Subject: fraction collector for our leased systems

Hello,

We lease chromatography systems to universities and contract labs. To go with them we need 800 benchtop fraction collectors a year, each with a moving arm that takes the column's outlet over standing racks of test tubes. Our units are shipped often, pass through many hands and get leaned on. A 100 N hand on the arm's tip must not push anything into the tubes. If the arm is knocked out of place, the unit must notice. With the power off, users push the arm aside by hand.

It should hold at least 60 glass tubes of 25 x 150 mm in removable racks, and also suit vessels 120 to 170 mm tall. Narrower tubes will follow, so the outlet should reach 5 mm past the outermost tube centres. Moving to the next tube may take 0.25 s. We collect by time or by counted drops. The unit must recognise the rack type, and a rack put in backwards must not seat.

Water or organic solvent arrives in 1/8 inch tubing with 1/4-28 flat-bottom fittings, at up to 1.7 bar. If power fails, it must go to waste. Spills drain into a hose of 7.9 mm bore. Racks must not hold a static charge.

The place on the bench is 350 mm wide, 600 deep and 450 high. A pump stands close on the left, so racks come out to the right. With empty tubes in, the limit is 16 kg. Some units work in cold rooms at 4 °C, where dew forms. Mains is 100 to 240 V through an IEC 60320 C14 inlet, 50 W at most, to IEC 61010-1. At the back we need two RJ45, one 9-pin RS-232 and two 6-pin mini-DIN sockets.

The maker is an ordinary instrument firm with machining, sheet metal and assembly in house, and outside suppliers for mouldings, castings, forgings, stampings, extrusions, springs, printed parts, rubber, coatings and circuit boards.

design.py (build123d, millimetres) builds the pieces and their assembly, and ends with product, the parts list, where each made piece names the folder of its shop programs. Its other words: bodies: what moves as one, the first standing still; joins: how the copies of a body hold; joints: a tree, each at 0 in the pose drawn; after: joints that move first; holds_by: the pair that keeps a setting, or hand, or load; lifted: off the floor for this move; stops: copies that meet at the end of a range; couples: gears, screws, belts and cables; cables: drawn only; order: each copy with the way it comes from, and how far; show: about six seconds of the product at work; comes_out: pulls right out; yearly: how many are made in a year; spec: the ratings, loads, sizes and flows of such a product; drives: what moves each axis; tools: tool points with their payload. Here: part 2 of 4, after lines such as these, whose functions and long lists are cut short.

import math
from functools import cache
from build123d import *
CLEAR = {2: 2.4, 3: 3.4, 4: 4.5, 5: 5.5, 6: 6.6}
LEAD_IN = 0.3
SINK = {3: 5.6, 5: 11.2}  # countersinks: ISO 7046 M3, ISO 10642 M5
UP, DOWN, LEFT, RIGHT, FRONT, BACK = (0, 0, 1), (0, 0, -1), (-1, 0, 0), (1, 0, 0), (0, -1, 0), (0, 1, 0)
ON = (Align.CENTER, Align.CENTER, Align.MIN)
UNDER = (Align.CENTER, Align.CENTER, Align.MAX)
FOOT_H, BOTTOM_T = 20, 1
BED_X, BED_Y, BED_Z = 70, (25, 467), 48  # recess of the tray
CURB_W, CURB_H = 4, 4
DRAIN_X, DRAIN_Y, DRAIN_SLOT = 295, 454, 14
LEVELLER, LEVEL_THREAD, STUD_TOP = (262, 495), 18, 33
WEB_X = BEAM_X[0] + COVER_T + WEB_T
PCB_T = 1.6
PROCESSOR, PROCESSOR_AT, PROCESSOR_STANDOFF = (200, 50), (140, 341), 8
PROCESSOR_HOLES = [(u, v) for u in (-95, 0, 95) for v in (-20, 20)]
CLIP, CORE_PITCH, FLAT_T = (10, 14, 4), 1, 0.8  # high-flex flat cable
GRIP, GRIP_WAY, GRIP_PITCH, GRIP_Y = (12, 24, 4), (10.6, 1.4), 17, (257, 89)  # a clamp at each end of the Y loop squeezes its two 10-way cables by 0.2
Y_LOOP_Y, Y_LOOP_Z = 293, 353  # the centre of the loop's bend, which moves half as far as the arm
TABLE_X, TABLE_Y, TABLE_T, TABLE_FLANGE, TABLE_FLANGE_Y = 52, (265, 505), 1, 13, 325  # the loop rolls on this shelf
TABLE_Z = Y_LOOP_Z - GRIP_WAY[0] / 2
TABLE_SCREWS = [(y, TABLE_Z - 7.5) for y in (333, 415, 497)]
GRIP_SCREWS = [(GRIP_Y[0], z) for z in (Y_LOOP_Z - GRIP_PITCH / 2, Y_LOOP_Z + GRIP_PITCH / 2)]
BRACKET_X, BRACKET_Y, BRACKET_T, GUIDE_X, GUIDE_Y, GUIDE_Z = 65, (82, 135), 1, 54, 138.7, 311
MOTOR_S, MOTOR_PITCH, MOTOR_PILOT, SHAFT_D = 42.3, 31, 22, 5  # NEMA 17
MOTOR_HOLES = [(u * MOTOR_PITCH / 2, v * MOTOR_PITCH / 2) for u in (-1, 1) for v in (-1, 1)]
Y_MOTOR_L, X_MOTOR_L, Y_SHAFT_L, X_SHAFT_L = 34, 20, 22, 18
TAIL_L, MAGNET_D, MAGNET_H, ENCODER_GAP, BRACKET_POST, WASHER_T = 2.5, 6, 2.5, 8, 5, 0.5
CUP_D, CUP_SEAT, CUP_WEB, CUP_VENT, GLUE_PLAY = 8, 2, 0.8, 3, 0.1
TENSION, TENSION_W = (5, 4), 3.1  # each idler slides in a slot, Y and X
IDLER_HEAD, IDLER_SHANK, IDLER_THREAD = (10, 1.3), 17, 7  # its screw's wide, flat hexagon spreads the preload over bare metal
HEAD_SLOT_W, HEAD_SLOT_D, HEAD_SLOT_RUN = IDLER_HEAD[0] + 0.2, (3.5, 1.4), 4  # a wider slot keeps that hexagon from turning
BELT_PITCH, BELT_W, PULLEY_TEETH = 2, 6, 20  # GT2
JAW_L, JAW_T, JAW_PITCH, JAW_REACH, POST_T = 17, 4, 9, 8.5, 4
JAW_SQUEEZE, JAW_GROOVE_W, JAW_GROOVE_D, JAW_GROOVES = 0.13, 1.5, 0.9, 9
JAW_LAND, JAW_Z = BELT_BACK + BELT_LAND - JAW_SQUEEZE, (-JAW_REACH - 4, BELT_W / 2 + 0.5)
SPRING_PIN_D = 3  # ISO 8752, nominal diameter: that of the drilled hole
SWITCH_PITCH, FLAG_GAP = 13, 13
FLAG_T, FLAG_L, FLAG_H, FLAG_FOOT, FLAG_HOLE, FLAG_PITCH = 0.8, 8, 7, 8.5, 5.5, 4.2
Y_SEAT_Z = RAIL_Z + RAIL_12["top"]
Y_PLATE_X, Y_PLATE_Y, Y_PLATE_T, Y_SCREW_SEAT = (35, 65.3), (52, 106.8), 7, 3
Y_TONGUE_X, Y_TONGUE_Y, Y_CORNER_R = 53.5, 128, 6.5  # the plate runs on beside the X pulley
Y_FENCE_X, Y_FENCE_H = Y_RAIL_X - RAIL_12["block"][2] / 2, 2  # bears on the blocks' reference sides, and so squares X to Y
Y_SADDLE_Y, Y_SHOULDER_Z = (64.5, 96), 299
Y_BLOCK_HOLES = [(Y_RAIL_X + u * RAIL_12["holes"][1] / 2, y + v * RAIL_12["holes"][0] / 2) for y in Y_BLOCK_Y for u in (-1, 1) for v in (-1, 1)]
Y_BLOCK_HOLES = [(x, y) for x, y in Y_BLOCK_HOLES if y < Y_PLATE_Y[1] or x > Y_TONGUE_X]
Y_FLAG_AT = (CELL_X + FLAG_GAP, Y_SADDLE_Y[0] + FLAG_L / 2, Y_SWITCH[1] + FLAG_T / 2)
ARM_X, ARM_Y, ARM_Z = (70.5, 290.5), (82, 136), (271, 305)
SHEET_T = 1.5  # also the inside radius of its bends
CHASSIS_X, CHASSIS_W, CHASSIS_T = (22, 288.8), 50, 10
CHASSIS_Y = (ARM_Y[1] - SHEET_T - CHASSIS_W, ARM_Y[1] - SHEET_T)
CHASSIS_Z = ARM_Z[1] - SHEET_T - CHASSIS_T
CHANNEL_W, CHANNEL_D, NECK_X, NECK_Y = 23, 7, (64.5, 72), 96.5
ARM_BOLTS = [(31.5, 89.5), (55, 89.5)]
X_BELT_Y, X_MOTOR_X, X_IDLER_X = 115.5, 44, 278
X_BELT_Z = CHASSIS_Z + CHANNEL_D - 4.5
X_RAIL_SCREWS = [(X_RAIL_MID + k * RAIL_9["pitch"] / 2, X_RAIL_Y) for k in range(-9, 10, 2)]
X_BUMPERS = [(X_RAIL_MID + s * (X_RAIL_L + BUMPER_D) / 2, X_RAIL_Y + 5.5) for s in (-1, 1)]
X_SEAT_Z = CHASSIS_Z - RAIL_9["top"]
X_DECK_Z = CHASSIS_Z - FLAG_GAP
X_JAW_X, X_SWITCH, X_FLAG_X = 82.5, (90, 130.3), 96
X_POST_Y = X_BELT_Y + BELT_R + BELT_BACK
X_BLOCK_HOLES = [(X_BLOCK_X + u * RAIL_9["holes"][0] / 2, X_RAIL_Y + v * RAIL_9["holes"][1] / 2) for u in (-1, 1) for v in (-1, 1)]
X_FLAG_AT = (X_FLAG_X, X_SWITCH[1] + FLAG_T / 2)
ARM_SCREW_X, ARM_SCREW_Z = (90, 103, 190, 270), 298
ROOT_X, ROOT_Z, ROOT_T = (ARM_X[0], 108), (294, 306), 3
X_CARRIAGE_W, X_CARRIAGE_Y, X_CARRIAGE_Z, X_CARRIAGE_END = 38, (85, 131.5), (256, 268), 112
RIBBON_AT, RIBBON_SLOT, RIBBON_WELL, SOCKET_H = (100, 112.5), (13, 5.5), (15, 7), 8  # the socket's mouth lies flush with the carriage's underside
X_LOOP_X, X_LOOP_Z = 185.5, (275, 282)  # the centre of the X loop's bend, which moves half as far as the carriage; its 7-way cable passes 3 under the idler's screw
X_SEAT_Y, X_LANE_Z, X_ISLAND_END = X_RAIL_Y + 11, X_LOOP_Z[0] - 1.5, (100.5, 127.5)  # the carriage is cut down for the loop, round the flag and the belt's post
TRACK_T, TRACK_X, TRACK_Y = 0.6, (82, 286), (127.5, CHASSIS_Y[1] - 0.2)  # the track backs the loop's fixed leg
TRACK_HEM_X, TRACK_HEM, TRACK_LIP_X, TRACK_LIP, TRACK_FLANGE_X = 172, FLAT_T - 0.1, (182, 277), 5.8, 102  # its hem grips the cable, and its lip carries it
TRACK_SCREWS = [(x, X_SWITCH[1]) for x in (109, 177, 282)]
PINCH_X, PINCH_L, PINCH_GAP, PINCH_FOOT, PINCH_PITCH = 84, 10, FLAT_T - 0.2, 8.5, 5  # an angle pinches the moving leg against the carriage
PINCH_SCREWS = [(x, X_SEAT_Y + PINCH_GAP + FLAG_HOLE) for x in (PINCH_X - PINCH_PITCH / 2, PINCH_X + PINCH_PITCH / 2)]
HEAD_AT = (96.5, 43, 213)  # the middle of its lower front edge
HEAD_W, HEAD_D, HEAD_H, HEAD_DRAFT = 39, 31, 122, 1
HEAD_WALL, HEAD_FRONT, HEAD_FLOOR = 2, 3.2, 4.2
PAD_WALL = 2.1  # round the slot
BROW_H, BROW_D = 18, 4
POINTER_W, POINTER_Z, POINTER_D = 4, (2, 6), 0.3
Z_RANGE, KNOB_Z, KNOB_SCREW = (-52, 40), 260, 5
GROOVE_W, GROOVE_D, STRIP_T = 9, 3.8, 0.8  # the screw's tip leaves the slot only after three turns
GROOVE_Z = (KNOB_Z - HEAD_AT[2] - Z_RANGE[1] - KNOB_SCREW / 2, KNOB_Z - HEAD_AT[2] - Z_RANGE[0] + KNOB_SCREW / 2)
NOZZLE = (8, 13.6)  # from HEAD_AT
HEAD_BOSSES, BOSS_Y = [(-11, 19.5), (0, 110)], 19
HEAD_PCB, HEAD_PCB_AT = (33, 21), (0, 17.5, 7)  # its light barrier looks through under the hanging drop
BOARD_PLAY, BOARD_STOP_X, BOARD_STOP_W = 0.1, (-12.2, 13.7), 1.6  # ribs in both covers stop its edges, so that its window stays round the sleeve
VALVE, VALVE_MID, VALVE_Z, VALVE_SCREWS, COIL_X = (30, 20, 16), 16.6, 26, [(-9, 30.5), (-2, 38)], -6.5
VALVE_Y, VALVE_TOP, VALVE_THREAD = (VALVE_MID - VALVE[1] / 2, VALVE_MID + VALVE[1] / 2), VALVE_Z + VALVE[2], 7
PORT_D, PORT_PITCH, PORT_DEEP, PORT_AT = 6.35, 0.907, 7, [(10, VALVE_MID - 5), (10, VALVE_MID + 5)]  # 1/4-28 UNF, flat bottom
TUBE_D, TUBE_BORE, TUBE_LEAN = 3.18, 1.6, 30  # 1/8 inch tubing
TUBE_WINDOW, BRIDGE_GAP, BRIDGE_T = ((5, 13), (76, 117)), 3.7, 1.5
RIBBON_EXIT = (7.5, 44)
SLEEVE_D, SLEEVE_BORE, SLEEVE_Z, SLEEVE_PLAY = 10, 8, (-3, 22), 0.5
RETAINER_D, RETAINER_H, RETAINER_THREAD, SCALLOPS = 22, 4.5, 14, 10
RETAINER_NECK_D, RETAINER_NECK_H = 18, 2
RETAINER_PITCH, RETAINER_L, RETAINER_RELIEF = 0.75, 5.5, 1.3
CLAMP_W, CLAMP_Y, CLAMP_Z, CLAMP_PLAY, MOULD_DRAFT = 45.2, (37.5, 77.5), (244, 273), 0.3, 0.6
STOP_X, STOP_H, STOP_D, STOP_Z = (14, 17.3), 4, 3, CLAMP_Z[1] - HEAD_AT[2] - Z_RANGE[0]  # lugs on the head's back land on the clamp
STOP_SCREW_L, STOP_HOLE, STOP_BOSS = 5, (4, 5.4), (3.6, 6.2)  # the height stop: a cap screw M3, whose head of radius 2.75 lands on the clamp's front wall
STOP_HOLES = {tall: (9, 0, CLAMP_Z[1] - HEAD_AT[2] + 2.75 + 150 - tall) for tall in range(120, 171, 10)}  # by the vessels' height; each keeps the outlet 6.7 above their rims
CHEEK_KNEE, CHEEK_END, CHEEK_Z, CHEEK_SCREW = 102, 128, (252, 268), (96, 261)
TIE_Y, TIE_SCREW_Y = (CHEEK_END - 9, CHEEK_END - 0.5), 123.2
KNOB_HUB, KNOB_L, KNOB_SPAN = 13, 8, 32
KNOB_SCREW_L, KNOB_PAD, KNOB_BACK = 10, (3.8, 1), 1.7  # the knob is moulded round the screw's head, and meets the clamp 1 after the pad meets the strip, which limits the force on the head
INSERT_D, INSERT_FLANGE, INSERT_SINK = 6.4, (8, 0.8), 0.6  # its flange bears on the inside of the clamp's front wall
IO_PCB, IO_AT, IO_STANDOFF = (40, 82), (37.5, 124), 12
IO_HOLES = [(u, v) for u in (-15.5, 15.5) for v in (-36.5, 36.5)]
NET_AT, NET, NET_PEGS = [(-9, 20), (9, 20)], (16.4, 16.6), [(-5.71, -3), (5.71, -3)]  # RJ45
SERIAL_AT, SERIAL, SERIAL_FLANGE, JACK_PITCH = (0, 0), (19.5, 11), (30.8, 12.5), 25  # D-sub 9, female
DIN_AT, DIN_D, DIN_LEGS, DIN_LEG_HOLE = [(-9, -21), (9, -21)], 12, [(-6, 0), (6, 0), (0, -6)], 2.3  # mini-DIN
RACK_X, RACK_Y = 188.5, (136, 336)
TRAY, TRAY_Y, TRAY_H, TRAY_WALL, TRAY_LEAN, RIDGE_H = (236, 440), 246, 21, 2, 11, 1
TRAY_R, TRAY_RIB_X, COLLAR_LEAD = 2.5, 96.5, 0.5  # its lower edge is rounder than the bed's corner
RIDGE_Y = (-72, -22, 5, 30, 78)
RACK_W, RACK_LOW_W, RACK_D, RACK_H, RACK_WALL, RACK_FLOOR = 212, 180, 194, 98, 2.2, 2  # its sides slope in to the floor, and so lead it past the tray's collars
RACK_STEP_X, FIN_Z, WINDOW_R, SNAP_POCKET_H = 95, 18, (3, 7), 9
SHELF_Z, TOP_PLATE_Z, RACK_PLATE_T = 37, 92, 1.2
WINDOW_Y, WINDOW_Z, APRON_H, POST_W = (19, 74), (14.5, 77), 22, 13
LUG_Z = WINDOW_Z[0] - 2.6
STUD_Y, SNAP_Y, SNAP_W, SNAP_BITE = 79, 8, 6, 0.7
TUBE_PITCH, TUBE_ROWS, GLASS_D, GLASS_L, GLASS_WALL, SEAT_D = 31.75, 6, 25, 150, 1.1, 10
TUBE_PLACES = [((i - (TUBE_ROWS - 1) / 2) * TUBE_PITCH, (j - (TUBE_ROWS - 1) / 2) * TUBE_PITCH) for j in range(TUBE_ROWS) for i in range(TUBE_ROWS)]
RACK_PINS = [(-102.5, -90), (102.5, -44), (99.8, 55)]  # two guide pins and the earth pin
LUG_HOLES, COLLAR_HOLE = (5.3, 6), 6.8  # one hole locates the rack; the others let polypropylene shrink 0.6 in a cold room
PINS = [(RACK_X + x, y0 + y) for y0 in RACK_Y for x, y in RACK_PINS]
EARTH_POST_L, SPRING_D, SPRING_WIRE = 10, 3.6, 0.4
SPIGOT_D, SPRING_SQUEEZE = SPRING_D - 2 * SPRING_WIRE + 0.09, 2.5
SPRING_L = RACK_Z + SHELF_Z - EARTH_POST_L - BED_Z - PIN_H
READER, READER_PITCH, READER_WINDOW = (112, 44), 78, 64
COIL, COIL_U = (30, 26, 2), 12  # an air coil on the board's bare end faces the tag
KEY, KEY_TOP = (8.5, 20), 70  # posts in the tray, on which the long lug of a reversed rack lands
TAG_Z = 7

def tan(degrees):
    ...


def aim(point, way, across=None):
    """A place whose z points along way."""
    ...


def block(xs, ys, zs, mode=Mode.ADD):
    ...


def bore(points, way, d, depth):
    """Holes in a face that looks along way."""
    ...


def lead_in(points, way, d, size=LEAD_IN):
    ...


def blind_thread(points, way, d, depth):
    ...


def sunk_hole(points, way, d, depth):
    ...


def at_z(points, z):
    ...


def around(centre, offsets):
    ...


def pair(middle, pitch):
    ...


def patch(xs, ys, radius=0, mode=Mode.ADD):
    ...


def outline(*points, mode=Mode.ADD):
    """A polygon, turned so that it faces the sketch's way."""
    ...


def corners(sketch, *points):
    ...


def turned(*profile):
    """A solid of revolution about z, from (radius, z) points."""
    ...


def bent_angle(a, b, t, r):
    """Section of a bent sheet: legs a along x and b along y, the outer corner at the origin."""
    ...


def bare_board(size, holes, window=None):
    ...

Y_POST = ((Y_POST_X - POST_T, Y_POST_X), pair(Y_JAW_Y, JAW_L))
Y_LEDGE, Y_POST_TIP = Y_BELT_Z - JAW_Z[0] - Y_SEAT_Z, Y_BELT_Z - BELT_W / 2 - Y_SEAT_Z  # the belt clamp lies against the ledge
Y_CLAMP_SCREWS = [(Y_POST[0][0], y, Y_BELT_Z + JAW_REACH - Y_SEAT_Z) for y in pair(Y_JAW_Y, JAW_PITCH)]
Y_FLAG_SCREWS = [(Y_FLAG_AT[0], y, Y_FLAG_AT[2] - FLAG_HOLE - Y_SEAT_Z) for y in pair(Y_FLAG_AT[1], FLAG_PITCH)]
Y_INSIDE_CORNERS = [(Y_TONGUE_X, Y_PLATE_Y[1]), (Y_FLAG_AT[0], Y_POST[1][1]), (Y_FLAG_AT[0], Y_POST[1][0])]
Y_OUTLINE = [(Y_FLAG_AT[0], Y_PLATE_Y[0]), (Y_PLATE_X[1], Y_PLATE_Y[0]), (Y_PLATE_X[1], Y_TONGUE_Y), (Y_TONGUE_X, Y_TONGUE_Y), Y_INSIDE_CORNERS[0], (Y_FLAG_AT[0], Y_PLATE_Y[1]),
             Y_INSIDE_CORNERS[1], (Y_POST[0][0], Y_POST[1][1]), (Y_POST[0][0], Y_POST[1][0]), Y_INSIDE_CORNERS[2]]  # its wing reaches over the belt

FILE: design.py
def make_y_carriage():
    """Origin: on the blocks' top faces."""
    (x0, x1), (y0, y1), (front, rear), wall = Y_PLATE_X, Y_PLATE_Y, Y_SADDLE_Y, Y_FLAG_AT[0]
    seat, top = CHASSIS_Z - Y_SEAT_Z, Y_SHOULDER_Z - Y_SEAT_Z
    left = Y_POST[0][0]
    with BuildPart() as carriage:
        with BuildSketch() as plate:
            outline(*Y_OUTLINE)
            fillet(corners(plate, *Y_INSIDE_CORNERS), Y_CORNER_R)
        extrude(amount=top)
        for ys in ((y0, front), (rear, Y_TONGUE_Y)):  # leaves the saddle that carries the arm
            block((left, x1), ys, (Y_PLATE_T, top), Mode.SUBTRACT)
        block((left, x0), (y0, y1), (0, Y_LEDGE), Mode.SUBTRACT)
        block((x0, Y_FENCE_X), (y0, y1), (-Y_FENCE_H, 0))
        block((left, x1), (CHASSIS_Y[0], rear), (seat, top), Mode.SUBTRACT)  # leaves the shoulder that squares the arm
        block((left, wall), (front, rear), (seat, top), Mode.SUBTRACT)
        block(*Y_POST, (Y_POST_TIP, Y_LEDGE))
        bore(at_z(Y_BLOCK_HOLES, top), UP, CLEAR[3], top)
        bore(at_z(Y_BLOCK_HOLES, top), UP, 6, top - Y_SCREW_SEAT)
        bore(at_z(ARM_BOLTS, seat), UP, 4, seat)
        blind_thread(Y_FLAG_SCREWS, LEFT, 2, 5)
        sunk_hole(Y_CLAMP_SCREWS, LEFT, 3, POST_T)
    return carriage.part


def make_belt_clamp():
    """Origin: on the belt's back, in its middle. The grooves take the belt's teeth; the heel stops the screws when the belt is squeezed by a fifth."""
    heel = -JAW_Z[1]
    with BuildPart() as jaw:
        block(pair(0, JAW_L), (0, JAW_LAND + JAW_T), JAW_Z)
        block(pair(0, JAW_L), (0, JAW_LAND), (heel, JAW_Z[1]), Mode.SUBTRACT)
        with BuildSketch(Plane.XZ):
            with Locations((0, JAW_Z[1])):
                with GridLocations(BELT_PITCH, 1, JAW_GROOVES, 1):
                    SlotCenterToCenter(4 * JAW_Z[1], JAW_GROOVE_W, rotation=90)
        extrude(amount=-JAW_LAND - JAW_GROOVE_D, mode=Mode.SUBTRACT)
        bore([(x, 0, -JAW_REACH) for x in pair(0, JAW_PITCH)], FRONT, 3, JAW_LAND + JAW_T)
    return jaw.part


def make_idler_screw():
    """Origin: under its head. The shank is plain where the idler sits."""
    with BuildPart() as piece:
        with BuildSketch():
            RegularPolygon(IDLER_HEAD[0] / 2, 6, major_radius=False)
        extrude(amount=IDLER_HEAD[1])
        add(threaded_shank(3, IDLER_SHANK))
    return piece.part


def make_cable_shelf():
    """Origin: where its top face meets the beam's web. The flange begins behind the heater."""
    wide = TABLE_X - WEB_X
    with BuildPart() as shelf:
        with BuildSketch(Plane((0, TABLE_FLANGE_Y, 0), x_dir=RIGHT, z_dir=BACK)):
            add(bent_angle(wide, TABLE_FLANGE, TABLE_T, TABLE_T))
        extrude(amount=TABLE_Y[1] - TABLE_FLANGE_Y)
        block((3 * TABLE_T, wide), TABLE_Y, (-TABLE_T, 0))
        block((0, wide), (TABLE_Y[0], TABLE_FLANGE_Y - 2 * TABLE_T), (-TABLE_T, 0))
        fillet(shelf.edges().filter_by(Axis.Z).group_by(Axis.X)[-1], 6)
        bore([(0, y, z - TABLE_Z) for y, z in TABLE_SCREWS], LEFT, CLEAR[3], TABLE_T)
    return shelf.part


def make_home_flag():
    with BuildPart() as flag:
        with BuildSketch(Plane.XZ):
            add(bent_angle(FLAG_FOOT, FLAG_H, FLAG_T, FLAG_T))
        extrude(amount=FLAG_L / 2, both=True)
        bore([(FLAG_HOLE, y, FLAG_T) for y in pair(0, FLAG_PITCH)], UP, 2.2, FLAG_T)
    return flag.part


# ================================ Arm ================================
BRACKET_Z = CHASSIS_Z + CHASSIS_T + X_MOTOR_L + ENCODER_GAP + PCB_T + BRACKET_POST
BRACKET_HOLE = BRACKET_X - X_MOTOR_X - MOTOR_PITCH / 2


def make_cable_bracket():
    """Carries the moving end of the flat cables, and leads seven of their cores down behind the X motor."""
    (near, far), (front, rear), t = pair(BRACKET_X - GUIDE_X, CLIP[1]), BRACKET_Y, BRACKET_T
    with BuildPart() as bracket:
        with BuildSketch(Plane.XZ.offset(front - X_BELT_Y)):
            add(bent_angle(far, Y_LOOP_Z + GRIP[1] / 2 + 1 - BRACKET_Z, t, t))
        extrude(amount=rear - front)
        with BuildSketch(Plane((far, X_BELT_Y - GUIDE_Y, t), x_dir=BACK, z_dir=LEFT)):
            add(bent_angle(6, BRACKET_Z + t - GUIDE_Z + CLIP[0] / 2, t, t))
        extrude(amount=far - near)
        bore([(BRACKET_HOLE, y, t) for y in pair(0, MOTOR_PITCH)], UP, CLEAR[3], t)
        bore([(0, X_BELT_Y - GRIP_Y[1], z - BRACKET_Z) for _, z in GRIP_SCREWS], LEFT, 3, t)  # clinched studs
    return bracket.part


def make_cable_track():
    """Origin: where its back meets the chassis' underside."""
    t, (x0, x1), low = TRACK_T, TRACK_X, X_LOOP_Z[0] - TRACK_T - CHASSIS_Z
    hem, relief = TRACK_HEM / 2 + t, 3 * t
    with BuildPart() as track:
        block((x0, x1), (-t, 0), (low + relief, -relief))
        with BuildSketch(Plane((TRACK_FLANGE_X, 0, 0), x_dir=FRONT, z_dir=RIGHT)):  # flange under the chassis
            add(bent_angle(TRACK_Y[1] - TRACK_Y[0], 2 * relief, t, t))
        extrude(amount=x1 - TRACK_FLANGE_X)
        with BuildSketch(Plane((TRACK_LIP_X[1], 0, low), x_dir=FRONT, z_dir=LEFT)):  # lip
            add(bent_angle(TRACK_LIP, 2 * relief, t, t))
        extrude(amount=TRACK_LIP_X[1] - TRACK_LIP_X[0])
        with BuildSketch(Plane((TRACK_HEM_X, 0, low), x_dir=FRONT, z_dir=LEFT)):  # hem
            with Locations((hem, 10)):
                SlotOverall(20, 2 * hem, rotation=90)
                SlotOverall(20 - 2 * t, TRACK_HEM, rotation=90, mode=Mode.SUBTRACT)
            patch((0, 2 * hem), (0, X_LOOP_Z[1] - X_LOOP_Z[0] + t), mode=Mode.INTERSECT)
        extrude(amount=TRACK_HEM_X - x0)
        bore([(x, y - TRACK_Y[1], 0) for x, y in TRACK_SCREWS], UP, 2.2, t)
    return track.part


def make_ribbon_clamp():
    """It is pushed against the cable along its slots."""
    with BuildPart() as clamp:
        with BuildSketch(Plane.YZ):
            add(bent_angle(PINCH_FOOT, X_LOOP_Z[1] + 0.5 - X_LANE_Z, FLAG_T, FLAG_T))
        extrude(amount=PINCH_L / 2, both=True)
        with BuildSketch():
            with Locations(*[(x, FLAG_HOLE) for x in pair(0, PINCH_PITCH)]):
                SlotCenterToCenter(0.8, 2.2, rotation=90)
        extrude(amount=FLAG_T, mode=Mode.SUBTRACT)
    return clamp.part


def make_magnet_cup():
    """Origin: on the shaft's end. It centres the magnet, and keeps it off the steel."""
    shaft, magnet, r, top = (SHAFT_D + GLUE_PLAY) / 2, (MAGNET_D + GLUE_PLAY) / 2, CUP_D / 2, CUP_WEB + CUP_SEAT
    return turned((CUP_VENT / 2, 0), (shaft, 0), (shaft, LEAD_IN - CUP_SEAT), (shaft + LEAD_IN, -CUP_SEAT), (r, -CUP_SEAT), (r, top), (magnet + LEAD_IN, top), (magnet, top - LEAD_IN),
                  (magnet, CUP_WEB), (CUP_VENT / 2, CUP_WEB))


CHASSIS_THREADS = [(X_RAIL_SCREWS, 3, 6), ([(x, X_SWITCH[1]) for x in pair(X_SWITCH[0], SWITCH_PITCH)] + TRACK_SCREWS, 2, 5)]
X_MOTOR_SCREWS = around((X_MOTOR_X, X_BELT_Y), MOTOR_HOLES)


def make_arm_chassis():
    """Origin: on its underside."""
    with BuildPart() as chassis:
        block(CHASSIS_X, CHASSIS_Y, (0, CHASSIS_T))
        chamfer(chassis.edges().group_by(Axis.Z)[-1], 1.1)
        block(CHASSIS_X, pair(X_BELT_Y, CHANNEL_W), (0, CHANNEL_D), Mode.SUBTRACT)
        with BuildSketch():
            patch(NECK_X, (CHASSIS_Y[0] - 9, NECK_Y), 3, Mode.ADD)  # neck that passes the beam's slot
            with Locations((X_IDLER_X, X_BELT_Y)):  # the idler slides to tension the belt; its nut is reached from below
                SlotCenterToCenter(TENSION[1], TENSION_W)
        extrude(amount=CHASSIS_T, mode=Mode.SUBTRACT)
        with BuildSketch(Plane.XY.offset(CHASSIS_T)):
            with Locations((X_IDLER_X, X_BELT_Y)):
                SlotCenterToCenter(TENSION[1] + HEAD_SLOT_RUN, HEAD_SLOT_W)
        extrude(amount=-HEAD_SLOT_D[1], mode=Mode.SUBTRACT)
        for points, d, depth in CHASSIS_THREADS:
            blind_thread(at_z(points, 0), DOWN, d, depth)
        for points, d in ((ARM_BOLTS, CLEAR[4]), (X_BUMPERS, SPRING_PIN_D), (X_MOTOR_SCREWS, CLEAR[3]), ([(X_MOTOR_X, X_BELT_Y)], MOTOR_PILOT + 0.1)):
            bore(at_z(points, 0), DOWN, d, CHASSIS_T)
        bore([(x, CHASSIS_Y[1], ARM_SCREW_Z - CHASSIS_Z) for x in ARM_SCREW_X], BACK, 3, CHASSIS_Y[1] - X_BELT_Y - CHANNEL_W / 2)
    return chassis.part


def make_arm_cover():
    """Origin: on its top face."""
    (x0, x1), (y0, y1), high, t = ARM_X, ARM_Y, ARM_Z[1] - ARM_Z[0], SHEET_T
    with BuildPart() as cover:
        with BuildSketch(Plane.YZ.offset(x0)) as section:
            outline((y0, -high), (y0 + t, -high), (y0 + t, -t), (y1 - t, -t), (y1 - t, -high), (y1, -high), (y1, 0), (y0, 0))
            fillet(corners(section, (y0 + t, -t), (y1 - t, -t)), t)
            fillet(corners(section, (y0, 0), (y1, 0)), 2 * t)
        extrude(amount=x1 - x0 - 2 * t - 1)
        for ys in ((y0, y0 + t), (y1 - t, y1)):  # the sides run on past the corner reliefs
            block((x0, x1), ys, (-high, -2 * t - 0.5))
        with BuildSketch(Plane((x1, y0 + 2 * t + 1, 0), x_dir=LEFT, z_dir=FRONT)):  # folded tip
            add(bent_angle(10, 10, t, t))
        extrude(amount=4 * t + 2 - (y1 - y0))
        block((x1 - t, x1), (y0 + t + 0.3, y1 - t - 0.3), (-high, -2 * t - 0.5))
        block((x1 - t, x1), (y1 - 17, y1 - t - 0.3), (-high - 2, -high))
        block((x0, x0 + 8), (y1 - t, y1), (-21, -5), Mode.SUBTRACT)  # the flat cable enters here
        bore([(x, y1, ARM_SCREW_Z - ARM_Z[1]) for x in ARM_SCREW_X], BACK, CLEAR[3], t)
    return cover.part


def make_root_plate():
    """Covers the flat cables' way into the arm."""
    with BuildPart() as plate:
        with BuildSketch():
            patch(ROOT_X, (0, ROOT_Z[1] - ROOT_Z[0]), 1.5)
        extrude(amount=ROOT_T)
        bore([(x, ARM_SCREW_Z - ROOT_Z[0], ROOT_T) for x in ARM_SCREW_X[:2]], UP, CLEAR[3], ROOT_T)
    return plate.part


X_POST = (pair(X_JAW_X, JAW_L), (X_POST_Y, X_POST_Y + POST_T))
X_LEDGE_Y = X_POST_Y - JAW_LAND - JAW_T
X_ISLAND = ((X_POST[0][0], X_ISLAND_END[0]), (X_LEDGE_Y, X_ISLAND_END[1]))


def make_x_carriage():
    """Origin: on the block's face."""
    xs, (y0, y1), left = pair(HEAD_AT[0], X_CARRIAGE_W), X_CARRIAGE_Y, X_POST[0][0]
    low, step, lane, deck = (z - X_SEAT_Z for z in (*X_CARRIAGE_Z, X_LANE_Z, X_DECK_Z))
    with BuildPart() as carriage:
        block(xs, (y0, y1), (low, step))
        block((xs[0], X_CARRIAGE_END), (y0, y1), (step, lane))
        block((left, xs[0]), (y0, y1), (step + 1, lane))  # overhangs the clamp's left cheek
        block((left, X_CARRIAGE_END), (y0, X_SEAT_Y), (lane, 0))
        block(*X_ISLAND, (lane, deck))
        block(*X_POST, (deck, X_BELT_Z + BELT_W / 2 - X_SEAT_Z))
        block(X_POST[0], (X_LEDGE_Y, X_POST_Y), (deck, X_BELT_Z + JAW_Z[0] - X_SEAT_Z))  # the belt clamp stands on this ledge
        for size, depth in ((RIBBON_SLOT, low), (RIBBON_WELL, low + SOCKET_H)):
            with BuildSketch():
                with Locations(RIBBON_AT):
                    SlotOverall(*size)
            extrude(amount=depth, mode=Mode.SUBTRACT)
        bore(at_z(X_BLOCK_HOLES, low), DOWN, CLEAR[3], -low)
        blind_thread([(x, X_FLAG_AT[1] - FLAG_HOLE, deck) for x in pair(X_FLAG_X, FLAG_PITCH)] + at_z(PINCH_SCREWS, lane), UP, 2, 5)
        sunk_hole([(x, X_POST_Y + POST_T, X_BELT_Z - JAW_REACH - X_SEAT_Z) for x in pair(X_JAW_X, JAW_PITCH)], BACK, 3, POST_T)
        for x, way in zip(xs, (LEFT, RIGHT)):
            blind_thread([(x, CHEEK_SCREW[0], CHEEK_SCREW[1] - X_SEAT_Z)], way, 3, 8)
        blind_thread([(HEAD_AT[0], TIE_SCREW_Y, low)], DOWN, 3, 8)
    return carriage.part


# ================================ Head ================================
def clamp_underside():
    """The clamp's lower edge, as (y, z) from front to rear."""
    rise = CHEEK_Z[0] - CLAMP_Z[0]
    return [(CLAMP_Y[0], 0), (CLAMP_Y[1], 0), (CHEEK_KNEE, rise), (CHEEK_END, rise)]

@cache
def clamp_moulding():
    """Origin: in the head's middle plane, at the base's front edge, level with the clamp's underside."""
    high, cheek, rise = CLAMP_Z[1] - CLAMP_Z[0], CHEEK_Z[1] - CLAMP_Z[0], CHEEK_Z[0] - CLAMP_Z[0]
    front, rear, half = HEAD_AT[1] - CLAMP_PLAY, HEAD_AT[1] + HEAD_D, HEAD_W / 2 + CLAMP_PLAY
    with BuildPart() as clamp:
        with BuildSketch() as plan:
            patch(pair(0, CLAMP_W), (CLAMP_Y[0], CHEEK_END))
            fillet(plan.vertices().group_by(Axis.Y)[0], 3)
        extrude(amount=high, taper=MOULD_DRAFT)
        with BuildSketch() as socket:
            narrow = half - HEAD_D * tan(HEAD_DRAFT)
            outline((-narrow, front), (narrow, front), (half, rear), (-half, rear))
            fillet(socket.vertices().group_by(Axis.Y)[0], 2)
        extrude(amount=high, taper=-MOULD_DRAFT, mode=Mode.SUBTRACT)
        chamfer(clamp.faces().sort_by(Axis.Z)[-1].inner_wires()[0].edges(), 0.6)
        with BuildSketch():  # room for the insert's flange, between the rear lips, and between the cheeks
            patch(pair(0, INSERT_FLANGE[0] + 1), (front - INSERT_SINK, front + 2), 0.5)
            patch(pair(0, HEAD_W - 9), (rear - 2, CLAMP_Y[1] + 2))
            patch(pair(0, X_CARRIAGE_W - 0.25), (CLAMP_Y[1], CHEEK_END + 5))
        extrude(amount=high, taper=-MOULD_DRAFT, mode=Mode.SUBTRACT)
        with BuildSketch(Plane.XY.offset(rise)):  # tie under the carriage
            patch(pair(0, X_CARRIAGE_W + 2), TIE_Y)
        extrude(amount=X_CARRIAGE_Z[0] - CHEEK_Z[0], taper=1)
        with BuildSketch(Plane.YZ):
            outline(*clamp_underside()[1:], (CHEEK_END, 0))
            outline((CLAMP_Y[1] + 1, high), (CLAMP_Y[1] + 3, cheek), (CHEEK_END, cheek), (CHEEK_END, high))
        extrude(amount=CLAMP_W, both=True, mode=Mode.SUBTRACT)
    return clamp.part


CHEEK_FACE = CLAMP_W / 2 - (CHEEK_SCREW[1] - CLAMP_Z[0]) * tan(MOULD_DRAFT)
INSERT_Y = [y + side * (KNOB_Z - CLAMP_Z[0]) * tan(MOULD_DRAFT) for y, side in ((CLAMP_Y[0], 1), (HEAD_AT[1] - CLAMP_PLAY - INSERT_SINK, -1))]
INSERT_L = INSERT_Y[1] - INSERT_Y[0]


def make_height_clamp():
    with BuildPart() as clamp:
        add(clamp_moulding())
        bore([(0, CLAMP_Y[0], KNOB_Z - CLAMP_Z[0])], FRONT, INSERT_D, 6)
        bore([(0, TIE_SCREW_Y, CHEEK_Z[0] - CLAMP_Z[0])], DOWN, CLEAR[3], X_CARRIAGE_Z[0] - CHEEK_Z[0])
        for side, way in ((-1, LEFT), (1, RIGHT)):
            sunk_hole([(side * (CHEEK_FACE + 0.03), CHEEK_SCREW[0], CHEEK_SCREW[1] - CLAMP_Z[0])], way, 3, 5)
    return clamp.part


def make_tee_knob():
    """Moulded round the head of a hexagon screw."""
    with BuildPart() as knob:
        with BuildSketch():
            Circle(KNOB_HUB / 2)
        extrude(amount=KNOB_L, taper=2)
        fillet(knob.edges().group_by(Axis.Z)[-1], 1.2)
        with BuildSketch():
            SlotOverall(KNOB_SPAN, 3.6)
        extrude(amount=KNOB_L - 1.5, taper=2)
        add(knob_screw(), mode=Mode.SUBTRACT)
    return knob.part


def knob_screw():
    """The screw as it lies in the knob."""
    return Pos(0, 0, KNOB_BACK) * hexagon_screw(KNOB_SCREW, KNOB_SCREW_L)


def head_body(inset, front, floor, radius):
    """The head's skin, or the room in it; it tapers toward the front."""
    with BuildPart() as body:
        with BuildSketch(Plane.XZ.offset(-HEAD_D)):
            patch(pair(0, HEAD_W - 2 * inset), (floor, HEAD_H - inset))
        extrude(amount=HEAD_D - front, taper=HEAD_DRAFT)
        split(bisect_by=Plane((0, front, HEAD_H - BROW_H), z_dir=(0, -BROW_H, BROW_D)), keep=Keep.BOTTOM)
        rounds = [e for e in body.edges() if e.center().Y < HEAD_D - 1 and e.center().Z > floor + 2]
        fillet([e for e in rounds if abs(e.center().X) > 1 or e.center().Z > HEAD_H - BROW_H + 1], radius)
    return body.part


def head_room():
    return head_body(HEAD_WALL, HEAD_FRONT, HEAD_FLOOR, 2.5)


BOARD_STOP_Y, BOARD_STOP_TOP = pair(HEAD_PCB_AT[1], HEAD_PCB[1] + 2 * BOARD_PLAY), HEAD_PCB_AT[2] + PCB_T + 1


@cache
def outer_cover_moulding():
    with BuildPart() as cover:
        add(head_body(0, 0, 0, 4.5))
        add(head_room(), mode=Mode.SUBTRACT)
        with BuildSketch(Plane.XZ.offset(-HEAD_FRONT)):  # the wall keeps its thickness behind the slot
            with Locations((0, sum(GROOVE_Z) / 2)):
                SlotOverall(GROOVE_Z[1] - GROOVE_Z[0] + 2 * PAD_WALL, GROOVE_W + 2 * PAD_WALL, rotation=90)
        extrude(amount=HEAD_FRONT - GROOVE_D - PAD_WALL, taper=3)
        with BuildSketch(Plane.XZ.offset(-GROOVE_D)):  # slot for the knob's screw
            with Locations((0, sum(GROOVE_Z) / 2)):
                SlotOverall(GROOVE_Z[1] - GROOVE_Z[0], GROOVE_W, rotation=90)
        extrude(amount=GROOVE_D, taper=-HEAD_DRAFT, mode=Mode.SUBTRACT)
        with BuildSketch(Plane.XZ.offset(-POINTER_D)):  # points at the nozzle
            outline((NOZZLE[0], POINTER_Z[0]), *[(x, POINTER_Z[1]) for x in pair(NOZZLE[0], POINTER_W)])
        extrude(amount=POINTER_D, mode=Mode.SUBTRACT)
        with BuildSketch(Plane.XZ.offset(-STOP_BOSS[1])):  # bosses of the height stop's inserts
            with Locations(*[(x, z) for x, _, z in STOP_HOLES.values()]):
                Circle(STOP_BOSS[0])
        extrude(amount=STOP_BOSS[1] - HEAD_FRONT + 0.5, taper=-MOULD_DRAFT)
        with BuildSketch(Plane.XZ.offset(-BOSS_Y)):  # screw bosses
            with Locations(*HEAD_BOSSES):
                Circle(2.9)
        extrude(amount=BOSS_Y - HEAD_FRONT + 0.5, taper=-MOULD_DRAFT)
        with Locations(*[aim((x, BOSS_Y, z), BACK) for x, z in HEAD_BOSSES]):
            Cone(1.02, 1.2, 14.8, align=UNDER, mode=Mode.SUBTRACT)
        for x, long in zip(pair(0, HEAD_PCB[0] + 0.6), (18, 11.5)):  # guides of the head board; the right ones end before its receiver
            with BuildSketch(Plane.XZ.offset(-HEAD_FRONT + 0.5)):
                patch(pair(x, 3.2), (HEAD_FLOOR - 1, HEAD_PCB_AT[2]))
                patch(pair(x, 3.2), pair(HEAD_PCB_AT[2] + PCB_T + 0.95, 1.7))
                patch((math.copysign(HEAD_PCB[0] + BOARD_PLAY, x) / 2, x + math.copysign(1.6, x)), (HEAD_FLOOR, HEAD_PCB_AT[2] + PCB_T + 1))
            extrude(amount=-long, taper=MOULD_DRAFT)
        with BuildSketch(Plane.XZ.offset(-HEAD_FRONT + 0.5)):  # stops of its front edge
            for x in BOARD_STOP_X:
                patch(pair(x, BOARD_STOP_W), (HEAD_FLOOR - 1, BOARD_STOP_TOP))
        extrude(amount=HEAD_FRONT - 0.5 - BOARD_STOP_Y[0], taper=MOULD_DRAFT)
    return cover.part


FLOOR_FACE = (HEAD_D - NOZZLE[1] - RETAINER_NECK_D / 2) * tan(HEAD_DRAFT)  # where the retainer seats on the drafted floor


def make_outer_valve_cover():
    with BuildPart() as cover:
        add(outer_cover_moulding())
        bore([(*NOZZLE, 0)], DOWN, RETAINER_THREAD, HEAD_FLOOR + 1)
        bore(STOP_HOLES.values(), FRONT, *STOP_HOLE)
    return cover.part


TOWERS = [(HEAD_BOSSES, BOSS_Y), (VALVE_SCREWS, VALVE_Y[1])]


def tube_way():
    """The room under the bridge that holds the tubes upright."""
    with BuildPart() as way:
        with BuildSketch(Plane.XZ.offset(-HEAD_D)):
            patch(TUBE_WINDOW[0], (STOP_Z - 1, TUBE_WINDOW[1][1]))
        extrude(amount=-BRIDGE_GAP, taper=HEAD_DRAFT)
    return way.part


def make_inner_valve_cover():
    with BuildPart() as cover:
        with BuildSketch(Plane.XZ.offset(-HEAD_D)) as plate:
            patch(pair(0, HEAD_W - 2 * HEAD_WALL - 0.3), (HEAD_FLOOR + 0.15, HEAD_H - HEAD_WALL - 0.15))
            fillet(plate.vertices().group_by(Axis.Y)[-1], 2.6)
            patch((RIBBON_EXIT[0] - RIBBON_SLOT[0] / 2 + 1.5, HEAD_W), pair(RIBBON_EXIT[1], 2.4), 1, Mode.SUBTRACT)  # the ribbon is laid in from the edge
            patch(*TUBE_WINDOW, mode=Mode.SUBTRACT)
        extrude(amount=HEAD_WALL)
        with BuildSketch(Plane.XZ.offset(-HEAD_D)):  # bridge over the tubes
            patch((TUBE_WINDOW[0][0] - BRIDGE_T, TUBE_WINDOW[0][1] + BRIDGE_T), (STOP_Z, STOP_Z + STOP_H))
        extrude(amount=-BRIDGE_GAP - BRIDGE_T, taper=HEAD_DRAFT)
        add(tube_way(), mode=Mode.SUBTRACT)
        with BuildSketch(Plane.XZ.offset(-HEAD_D)):  # the head hangs on these lugs at its lowest, if its stop is out
            for side in (-1, 1):
                patch((side * STOP_X[0], side * STOP_X[1]), (STOP_Z, STOP_Z + STOP_H))
        extrude(amount=-STOP_D, taper=HEAD_DRAFT)
        with BuildSketch(Plane.XZ.offset(HEAD_WALL - HEAD_D)):  # stops of the head board's rear edge
            for x in BOARD_STOP_X:
                patch(pair(x, BOARD_STOP_W), (HEAD_PCB_AT[2] - 1, BOARD_STOP_TOP))
        extrude(amount=HEAD_D - HEAD_WALL - BOARD_STOP_Y[1], taper=HEAD_DRAFT)
        for points, y in TOWERS:  # towers that sink the screws' heads
            with Locations(*[aim((x, y, z), BACK) for x, z in points]):
                Cone(4.3, 4.45, HEAD_D - y - 1, align=ON)
            with Locations(*[aim((x, y + HEAD_WALL, z), BACK) for x, z in points]):
                Cone(3, 3.15, HEAD_D - y - HEAD_WALL, align=ON, mode=Mode.SUBTRACT)
            bore([(x, y, z) for x, z in points], FRONT, 3.2, HEAD_WALL)
    return cover.part


def make_wear_strip():
    with BuildPart() as strip:
        with BuildSketch():
            SlotOverall(GROOVE_Z[1] - GROOVE_Z[0] - 0.3, GROOVE_W - 0.3)
        extrude(amount=STRIP_T)
    return strip.part


FORMER_GAP, FORMER_FLANGE, FORMER_FLATS = 0.5, VALVE_Z - SLEEVE_Z[1] - SLEEVE_PLAY, 8
FORMER_SPIGOT, FORMER_TIP, NIB_D = 2.5, 8, (4, 2.8)
FORMER_SPIGOT_D, FORMER_LEAD = (SLEEVE_BORE - 0.4, 6.2), 1.2  # its cone of 30 degrees finds the sleeve from 0.9 off centre
SEAL_BORE, SEAL_CORD, SEAL_SEAT = 2, 1, (4.1, 0.8)  # O-ring 2 x 1, squeezed by a fifth


def make_drop_former():
    """Origin: on the valve's underside. Its end stops on the port's floor and holds an O-ring against it, so its flange stands clear."""
    b, s, p, g, f = TUBE_BORE / 2, PORT_D / 2, FORMER_SPIGOT_D[0] / 2, FORMER_GAP, FORMER_FLANGE
    seat, floor = SEAL_SEAT[0] / 2, PORT_DEEP - SEAL_SEAT[1]
    with BuildPart() as former:
        add(turned((b, floor), (seat, floor), (seat, PORT_DEEP), (s - 0.5, PORT_DEEP), (s, PORT_DEEP - 0.5), (s, 2 - g), (s - 0.6, 2 - g), (s - 0.6, -g), (SLEEVE_D / 2, -g), (SLEEVE_D / 2, -f),
                   (p, -f), (p, FORMER_LEAD - f - FORMER_SPIGOT), (FORMER_SPIGOT_D[1] / 2, -f - FORMER_SPIGOT), (NIB_D[0] / 2, -f - FORMER_SPIGOT), (NIB_D[1] / 2, -FORMER_TIP), (b, -FORMER_TIP)))
        for side in (-1, 1):  # flats for a spanner
            block(pair(0, SLEEVE_D), (side * FORMER_FLATS / 2, side * SLEEVE_D), (-f, -g), Mode.SUBTRACT)
    return former.part


SCALLOP_D, SCALLOP_R = 5, RETAINER_D / 2 + 1.4


def make_sleeve_retainer():
    """Origin: on the face that meets the head's floor."""
    r, neck, s, seat = RETAINER_D / 2, RETAINER_NECK_D / 2, RETAINER_THREAD / 2, SLEEVE_Z[0] - FLOOR_FACE
    with BuildPart() as retainer:
        add(turned((SLEEVE_BORE / 2, -RETAINER_H), (r - 0.5, -RETAINER_H), (r, 0.5 - RETAINER_H), (r, -RETAINER_NECK_H), (neck, -RETAINER_NECK_H), (neck, 0), (s - 0.6, 0),
                   (s - 0.6, RETAINER_RELIEF), (s, RETAINER_RELIEF), (s, RETAINER_L - 0.6), (s - 0.6, RETAINER_L), (SLEEVE_D / 2 + 0.1, RETAINER_L), (SLEEVE_D / 2 + 0.1, seat), (SLEEVE_BORE / 2, seat)))
        with PolarLocations(SCALLOP_R, SCALLOPS):
            Cylinder(SCALLOP_D / 2, RETAINER_H, align=UNDER, mode=Mode.SUBTRACT)
    return retainer.part


# ================================ Tray and racks ================================
TRAY_PINS = [(x - RACK_X, y - TRAY_Y) for x, y in PINS]
TRAY_DRAIN, SPIGOT_L, TRAY_BOSS_H = (DRAIN_X - RACK_X, DRAIN_Y - TRAY_Y), 14, 10.5


def tray_body(inset):
    with BuildPart() as body:
        with BuildSketch(Plane.XY.offset(TRAY_H)):
            RectangleRounded(TRAY[0] - 2 * inset, TRAY[1] - 2 * inset, 8 - inset)
        extrude(amount=inset - TRAY_H, taper=TRAY_LEAN)
        fillet(body.edges().group_by(Axis.Z)[0], TRAY_R - inset)
    return body.part


KEYS = [(-RACK_PINS[1][0] - 1, y - TRAY_Y - RACK_PINS[1][1]) for y in RACK_Y]


def key_posts(inset):
    with BuildPart() as posts:
        with BuildSketch():
            with Locations(*KEYS):
                RectangleRounded(KEY[0] - 2 * inset, KEY[1] - 2 * inset, 3 - inset)
        extrude(amount=KEY_TOP - BED_Z - inset, taper=1)
    return posts.part


def make_drip_tray():
    floor, reach, collar = TRAY_WALL, TRAY[0] / 2 - 2.5, TRAY_BOSS_H - TRAY_WALL
    ridges = [y0 - TRAY_Y + y for y0 in RACK_Y for y in RIDGE_Y]
    with BuildPart() as tray:
        add(tray_body(0))
        with BuildSketch(Plane.XY.offset(TRAY_H)):  # rim
            RectangleRounded(*TRAY, 8)
        extrude(amount=-2)
        with BuildSketch(Plane.XY.offset(TRAY_H - 2)):  # finger pads on the open side
            for y in RACK_Y:
                patch((reach - 5, TRAY[0] / 2 - 0.5), pair(y - TRAY_Y - 10, 100), 2)
        extrude(amount=CURB_H + 3 - TRAY_H, taper=3)
        add(tray_body(TRAY_WALL), mode=Mode.SUBTRACT)
        with BuildSketch(Plane.XY.offset(floor)):  # the racks stand on these ridges; the middle is open to the drain
            for y in ridges:
                for side in (-1, 1):
                    patch((side * 60, side * (reach - 8)), pair(y, 1.6))
        extrude(amount=RIDGE_H)
        with BuildSketch(Plane.XY.offset(floor)):
            for y in ridges:
                for side in (-1, 1):
                    patch((side * TRAY_RIB_X, side * (reach - 2)), pair(y, 1.8))
        extrude(amount=7, taper=1)
        with Locations(*at_z(TRAY_PINS, floor)):  # collars keep spills out of the pins' holes
            add(turned((0, 0), (4.55, 0), (4.4, collar - COLLAR_LEAD), (4.4 - COLLAR_LEAD, collar), (0, collar)))
        with Locations(*at_z(TRAY_PINS, 0)):
            Cone(COLLAR_HOLE / 2, COLLAR_HOLE / 2 - 0.15, TRAY_BOSS_H, align=ON, mode=Mode.SUBTRACT)
        lead_in(at_z(TRAY_PINS, 0), DOWN, COLLAR_HOLE - 0.1, 0.4)
        add(key_posts(0))
        add(key_posts(TRAY_WALL - 0.4), mode=Mode.SUBTRACT)
        with Locations((*TRAY_DRAIN, 0)):  # spigot for hose of 7.9 bore
            Cone(4.1, 4.4, SPIGOT_L, align=UNDER)
        with Locations((*TRAY_DRAIN, floor)):
            Cone(2.7, 3, SPIGOT_L + floor, align=UNDER, mode=Mode.SUBTRACT)
    return tray.part


def rack_inside(z):
    """Half the room's width at a height above the shelf."""
    return RACK_W / 2 - RACK_WALL - (RACK_H - z) * tan(MOULD_DRAFT)


def over_small_lug(inset):
    """The corner where the sloping wall steps back for the guide pin."""
    with BuildPart() as step:
        with BuildSketch(Plane.XY.offset(SHELF_Z - RACK_WALL + inset)):
            patch((inset - RACK_STEP_X, -RACK_W), (-RACK_D, WINDOW_R[0] + 1 - WINDOW_Y[1]))
        extrude(amount=-SHELF_Z, taper=-MOULD_DRAFT)
    return step.part


def rack_room():
    with BuildPart() as room:
        with BuildSketch(Plane.XY.offset(RACK_H)):
            RectangleRounded(RACK_W - 2 * RACK_WALL, RACK_D - 2 * RACK_WALL + 0.6, 1.5)
        extrude(amount=RACK_FLOOR - RACK_H, taper=MOULD_DRAFT)
        with BuildSketch(Plane.XZ):
            for s in (-1, 1):
                outline(*[(s * (x - RACK_WALL - 0.2), z) for x, z in ((RACK_LOW_W / 2, 0), (RACK_W / 2, 0), (RACK_W / 2, SHELF_Z - RACK_WALL))])
        extrude(amount=RACK_D / 2, both=True, mode=Mode.SUBTRACT)
        add(over_small_lug(RACK_WALL), mode=Mode.SUBTRACT)
        for ys, thick, inner, top in (((-STUD_Y, STUD_Y), 3.6, 95.5, TOP_PLATE_Z), ((0,), 2.8, 96.5, RACK_H - 1)):  # ribs that carry and guide the plates
            for z, high, x, grow in ((RACK_FLOOR, SHELF_Z, RACK_STEP_X - RACK_WALL - 0.1, 0.8), (SHELF_Z, top, inner, 0)):
                with BuildSketch(Plane.XY.offset(z)):
                    for s in (-1, 1):
                        for y in ys:
                            patch((s * x, s * RACK_W / 2), pair(y, thick + grow))
                extrude(amount=high - z, taper=MOULD_DRAFT, mode=Mode.SUBTRACT)
    return room.part


def rack_end_openings():
    """What is cut from the front wall: the opening over the apron, and a slot in each post."""
    half = RACK_W / 2 - POST_W
    with BuildPart() as openings:
        with BuildSketch(Plane.XZ.offset(RACK_D / 2)) as front:
            outline((-half + 1, APRON_H), (half - 1, APRON_H), (half - 1, RACK_H), (-half + 1, RACK_H))
            fillet(front.vertices().group_by(Axis.Y)[0], 12)
            for side in (-1, 1):
                patch((side * (half + 3.5), side * (half + 8.5)), (SHELF_Z + 2, RACK_H - 13), 1)
        extrude(amount=-3.2)
    return openings.part


@cache
def rack_moulding():
    wide, low, sill = RACK_W / 2, RACK_STEP_X, WINDOW_Z[0]
    with BuildPart() as side:  # what is cut from the right wall
        with BuildSketch(Plane.YZ.offset(low - 4)) as windows:
            for s in (-1, 1):
                patch((s * WINDOW_Y[0], s * WINDOW_Y[1]), WINDOW_Z)
            for end, radius in zip((0, -1), WINDOW_R):
                fillet(windows.vertices().group_by(Axis.Y)[end], radius)
        extrude(amount=18, taper=-1)
        with BuildSketch(Plane.YZ.offset(wide - 7)):  # the lower plate snaps in here
            for s in (-1, 1):
                patch(pair(s * SNAP_Y, SNAP_W + 1), (SHELF_Z - 6, SHELF_Z + RACK_PLATE_T + 0.1))
        extrude(amount=9, taper=-1)
        with BuildSketch(Plane.YZ.offset(wide - 1.2)):  # pockets over its catches
            for s in (-1, 1):
                patch(pair(s * SNAP_Y, SNAP_W + 1.4), (SHELF_Z - 2, SHELF_Z + SNAP_POCKET_H), 1)
        extrude(amount=2, taper=-1)
        with BuildSketch(Plane.YZ.offset(wide - 4)):  # the upper plate snaps in here; slits free the wall between them
            for s in (-1, 1):
                patch(pair(s * SNAP_Y, SNAP_W + 1), (TOP_PLATE_Z - 0.2, TOP_PLATE_Z + RACK_PLATE_T + 0.15))
                for y in (24, 72):
                    patch(pair(s * y, 2), (RACK_H - 12, RACK_H + 1))
        extrude(amount=6)
    with BuildPart() as rack:
        with BuildSketch(Plane.XZ):
            half = [(RACK_LOW_W / 2, 0), (wide, SHELF_Z - RACK_WALL), (wide, RACK_H)]
            outline(*half, *[(-x, z) for x, z in half[::-1]])
        extrude(amount=RACK_D / 2, both=True)
        fillet([e for e in rack.edges() if abs(e.center().X) > 1 and abs(e.center().Y) > 1], 2.5)
        for way in (-1, 1):  # fins carry the windows' edges down the slope
            with BuildSketch(Plane.YZ.offset(way * low)):
                for s in (-1, 1):
                    for y, beside in zip(WINDOW_Y, (-1, 1)):
                        patch((s * (y - beside), s * (y + beside * (RACK_WALL + 0.3))), (FIN_Z, SHELF_Z))
            extrude(amount=way * (wide - low), taper=1)
        add(over_small_lug(0), mode=Mode.SUBTRACT)
        add(rack_room(), mode=Mode.SUBTRACT)
        for turn in (0, 180):
            add(side.part, rotation=(0, 0, turn), mode=Mode.SUBTRACT)
            add(rack_end_openings(), rotation=(0, 0, turn), mode=Mode.SUBTRACT)
        with BuildSketch(Plane.XY.offset(TOP_PLATE_Z)):  # studs that locate the upper plate
            with GridLocations(2 * 98, 2 * STUD_Y, 2, 2):
                Rectangle(3.4, 2.4)
        extrude(amount=5.5, taper=1)
        for (x, y), long in zip(RACK_PINS, (11, 22)):  # lugs for the guide pins
            with BuildSketch(Plane.YZ.offset(math.copysign(low - 0.5, x))):
                patch(pair(y, long), (sill - 2.8, sill - 0.1))
            extrude(amount=math.copysign(abs(x) + 5 - low + 0.5, x), taper=1)
        with Locations((0, 0, RACK_FLOOR)):  # boss of the tag
            Cone(2.7, 2.5, TAG_Z - RACK_FLOOR, align=ON)
        with Locations((0, 0, TAG_Z)):
            Cone(0.8, 0.9, TAG_Z - 1.2, align=UNDER, mode=Mode.SUBTRACT)
        bore(at_z(TUBE_PLACES, RACK_FLOOR), UP, SEAT_D, RACK_FLOOR)
    return rack.part


def make_rack_frame():
    with BuildPart() as rack:
        add(rack_moulding())
        for p, d in zip(RACK_PINS, LUG_HOLES):
            bore([(*p, WINDOW_Z[0])], UP, d, 3)
            lead_in([(*p, LUG_Z)], DOWN, d, 0.6)
    return rack.part


def rack_plate(z, upper):
    half, deep = rack_inside(z) - 0.3, RACK_D / 2 - RACK_WALL - 1
    with BuildPart() as plate:
        with BuildSketch():
            RectangleRounded(2 * half, 2 * deep, 2)
            RectangleRounded(RACK_W - 2 * POST_W - 3, RACK_D - 0.6, 1)
            with GridLocations(1, 2 * SNAP_Y, 1, 2):  # tabs
                Rectangle(2 * (rack_inside(z) + SNAP_BITE), SNAP_W)
            with GridLocations(2 * half, 1, 2, 1):
                Rectangle(2 * (half - 96), 3.4, mode=Mode.SUBTRACT)
            if upper:
                with GridLocations(2 * 98, 2 * STUD_Y, 2, 2):
                    Rectangle(3.8, 2.8, mode=Mode.SUBTRACT)
            else:
                with GridLocations(2 * half, 2 * STUD_Y, 2, 2):
                    Rectangle(2 * (half - 95.2), 4.1, mode=Mode.SUBTRACT)
                with Locations(RACK_PINS[2]):
                    Circle(3.2 / 2, mode=Mode.SUBTRACT)
            with Locations(*TUBE_PLACES):
                Circle((GLASS_D + 1) / 2, mode=Mode.SUBTRACT)
        extrude(amount=RACK_PLATE_T)
    return plate.part


def make_lower_rack_plate():
    return rack_plate(SHELF_Z, False)


def make_upper_rack_plate():
    return rack_plate(TOP_PLATE_Z, True)


def make_earth_post():
    """Origin: under the rack's lower plate. The spring is pushed on its spigot."""
    s, end = SPIGOT_D / 2, -EARTH_POST_L
    with BuildPart() as post:
        add(turned((0, 0), (2.5, 0), (2.5, end), (s, end), (s, end - 2.6), (s - 0.4, end - 3), (0, end - 3)))
        blind_thread([(0, 0, 0)], UP, 3, 6)
    return post.part


def make_earth_spring():  # the room that its coils take
    return ring(SPRING_D, SPRING_D - 2 * SPRING_WIRE, SPRING_L)


# ================================ Boards ================================
SLEEVE_WINDOW = ([(NOZZLE[0], NOZZLE[1] - HEAD_PCB_AT[1])], SLEEVE_D + 0.6)
READER_HOLES = [(u, 0) for u in pair(COIL_U, READER_PITCH)]
ENCODER = (42, 42)
# Where the plugs sit on each board. The processor board's lower row opens downward into the trough; its upper row stands above the arm's path.
PLUGS = {"y home": (-84, -15), "front tag": (-73, -15), "rear tag": (-62, -15), "rear": (-41, -15), "y encoder": (-16, -15), "y motor": (52, -15), "heater": (71, -15), "supply": (82, -14),
         "display": (-76, 18), "x motor": (14, 18), "x encoder": (49, 18), "x home": (63, 18), "head": (79, 18)}
ENCODER_PLUG, REAR_PLUG, READER_PLUG, HEAD_PLUG, VALVE_PLUG = (0, -15), (0, 35), (-49, -16), (7, 7), (-1.5, 7)
COIL_PADS = [(COIL_U - COIL[0] / 2 - 6, v) for v in (-1.5, 1.5)]


def make_processor_board():
    return bare_board(PROCESSOR, PROCESSOR_HOLES)


def make_connector_board():
    pegs, locks = [p for at in NET_AT for p in around(at, NET_PEGS)], around(SERIAL_AT, [hole[:2] for hole in JACK_HOLES])
    return bare_board(IO_PCB, IO_HOLES + pegs + locks, ([p for at in DIN_AT for p in around(at, DIN_LEGS)], DIN_LEG_HOLE))


def make_encoder_board():
    return bare_board(ENCODER, MOTOR_HOLES)


def make_head_board():
    return bare_board(HEAD_PCB, [], SLEEVE_WINDOW)


def make_tag_reader():
    return bare_board(READER, READER_HOLES)


# ================================ Bought parts ================================
def ring(d, hole, high):
    return turned((hole / 2, 0), (d / 2, 0), (d / 2, high), (hole / 2, high))


@cache
def screw(kind, d, length):
    """cap: ISO 4762; pan: ISO 7045; tapping; sunk: ISO 7046 M3 or ISO 10642 M5; set: ISO 4026."""
    r, tip = d / 2, d / 8
    shank = [(0, -length), (r - tip, -length), (r, tip - length)]
    if kind == "cap":
        big, top = {2: 1.9, 3: 2.75, 4: 3.5}[d], d
        head = [(r, 0), (big, 0), (big, 0.9 * top), (0.9 * big, top), (0, top)]
    elif kind in ("pan", "tapping"):
        big, top = {2: (2, 1.6), 2.2: (2.1, 1.8), 2.9: (2.75, 2.4), 3: (2.8, 2.4), 4: (4, 3.1), 5: (4.75, 3.7)}[d]
        head = [(r, 0), (big, 0), (big, 0.45 * top), (0.87 * big, 0.78 * top), (0.58 * big, top), (0, top)]
        if kind == "tapping":
            shank = [(0, -length), (0.1 * d, -length), (r, 0.8 * d - length)]
    elif kind == "sunk":
        big, top = SINK[d] / 2, 0
        head = [(r, r - big), (big, 0), (0, 0)]
    else:
        top, head = 0, [(r, 0), (0, 0)]
    with BuildPart() as piece:
        add(turned(*shank, *head))
        with BuildSketch(Plane.XY.offset(top)):
            if kind in ("cap", "set") or (kind, d) == ("sunk", 5):
                RegularPolygon({"cap": {2: 1.5, 3: 2.5, 4: 3}.get(d), "set": 1.5, "sunk": 3}[kind] / 2, 6, major_radius=False)
            else:
                Rectangle(0.9 * d, 0.2 * d)
                Rectangle(0.2 * d, 0.9 * d)
        extrude(amount=-0.42 * d, mode=Mode.SUBTRACT)
    return piece.part


def hexagon(flats, high, chamfered):
    """A hexagon whose corners are turned off at both ends."""
    r, big = flats / 2, 0.6 * flats
    with BuildPart() as piece:
        with BuildSketch():
            RegularPolygon(r, 6, major_radius=False)
        extrude(amount=high)
        add(turned((0, 0), (r, 0), (big, chamfered), (big, high - chamfered), (r, high), (0, high)), mode=Mode.INTERSECT)
    return piece.part


def threaded_shank(d, length):
    return turned((0, -length), (3 * d / 8, -length), (d / 2, d / 8 - length), (d / 2, 0), (0, 0))


@cache
def hexagon_screw(d, length):
    """ISO 4017."""
    flats, high = {5: (8, 3.5)}[d]
    with BuildPart() as piece:
        add(hexagon(flats, high, 0.08 * flats))
        add(threaded_shank(d, length))
    return piece.part


def hexagon_post(d, flats, high, stud, deep):
    """A stud below, and a tapped hole above."""
    with BuildPart() as post:
        add(hexagon(flats, high, 0.08 * flats))
        add(threaded_shank(d, stud))
        bore([(0, 0, high)], UP, d, deep)
    return post.part


LOCK_T = 0.9


def make_lock_washer():
    """DIN 127 B, M4, pressed flat."""
    with BuildPart() as washer:
        add(ring(7.6, 4.6, LOCK_T))
        with Locations(Location((3.8, 0, LOCK_T / 2), (30, 0, 0))):
            Box(3.8, 0.3, 4 * LOCK_T, mode=Mode.SUBTRACT)
    return washer.part


def make_cable_tie():
    """Closed round a bundle along z."""
    with BuildPart() as tie:
        add(ring(7, 5, 2.5))
        block((2.6, 6.2), pair(0, 5), pair(1.25, 4.7))
    return tie.part


def make_knob_insert():
    """Origin: under its flange."""
    r, (flange, thick) = KNOB_SCREW / 2, INSERT_FLANGE
    return turned((r, -INSERT_L), (INSERT_D / 2, -INSERT_L), (INSERT_D / 2, 0), (flange / 2, 0), (flange / 2, thick), (r, thick))


def make_knob_pad():  # its stem in the screw is left out
    r, thick = KNOB_PAD[0] / 2, KNOB_PAD[1]
    return turned((0, 0), (r, 0), (r, 0.1 - thick), (r - 0.1, -thick), (0, -thick))


def make_former_seal():
    with BuildPart() as seal:
        Torus((SEAL_BORE + SEAL_CORD) / 2, SEAL_CORD / 2)
    return seal.part


def nut(d, flats, high, collar=0):
    with BuildPart() as piece:
        with BuildSketch():
            RegularPolygon(flats / 2, 6, major_radius=False)
        extrude(amount=high)
        if collar:
            Cylinder(flats / 2 - 0.2, high + collar, align=ON)
        Cylinder(d / 2, high + collar, align=ON, mode=Mode.SUBTRACT)
    return piece.part


def clinch(d):
    shank, body, high = {3: (2.1, 3.15, 1.5), 4: (2.7, 3.95, 2)}[d]
    return turned((d / 2, -0.9), (shank, -0.9), (shank, 0), (body, 0), (body, high), (d / 2, high))


def make_standoff(long):
    return ring(4.2, 3, long)


def make_rubber_foot():
    return turned((2.65, 0), (12.5, 0), (10.7, 2 - FOOT_H), (9, -FOOT_H), (5.5, -FOOT_H), (5.5, -5.6), (2.65, -5.6))


def make_levelling_stud():
    return turned((0, 3), (3, 3), (3, STUD_TOP - 0.6), (2.4, STUD_TOP), (0, STUD_TOP))


def make_levelling_base():
    with BuildPart() as base:
        add(turned((0, 0), (11.9, 0), (12.5, 0.6), (12.5, 3), (11.5, 4), (9, 4), (7, 6), (0, 6)))
        with BuildSketch(Plane.XY.offset(6)):
            RegularPolygon(6, 6, major_radius=False)
        extrude(amount=5)
        bore([(0, 0, 11)], UP, 6, 8)
    return base.part
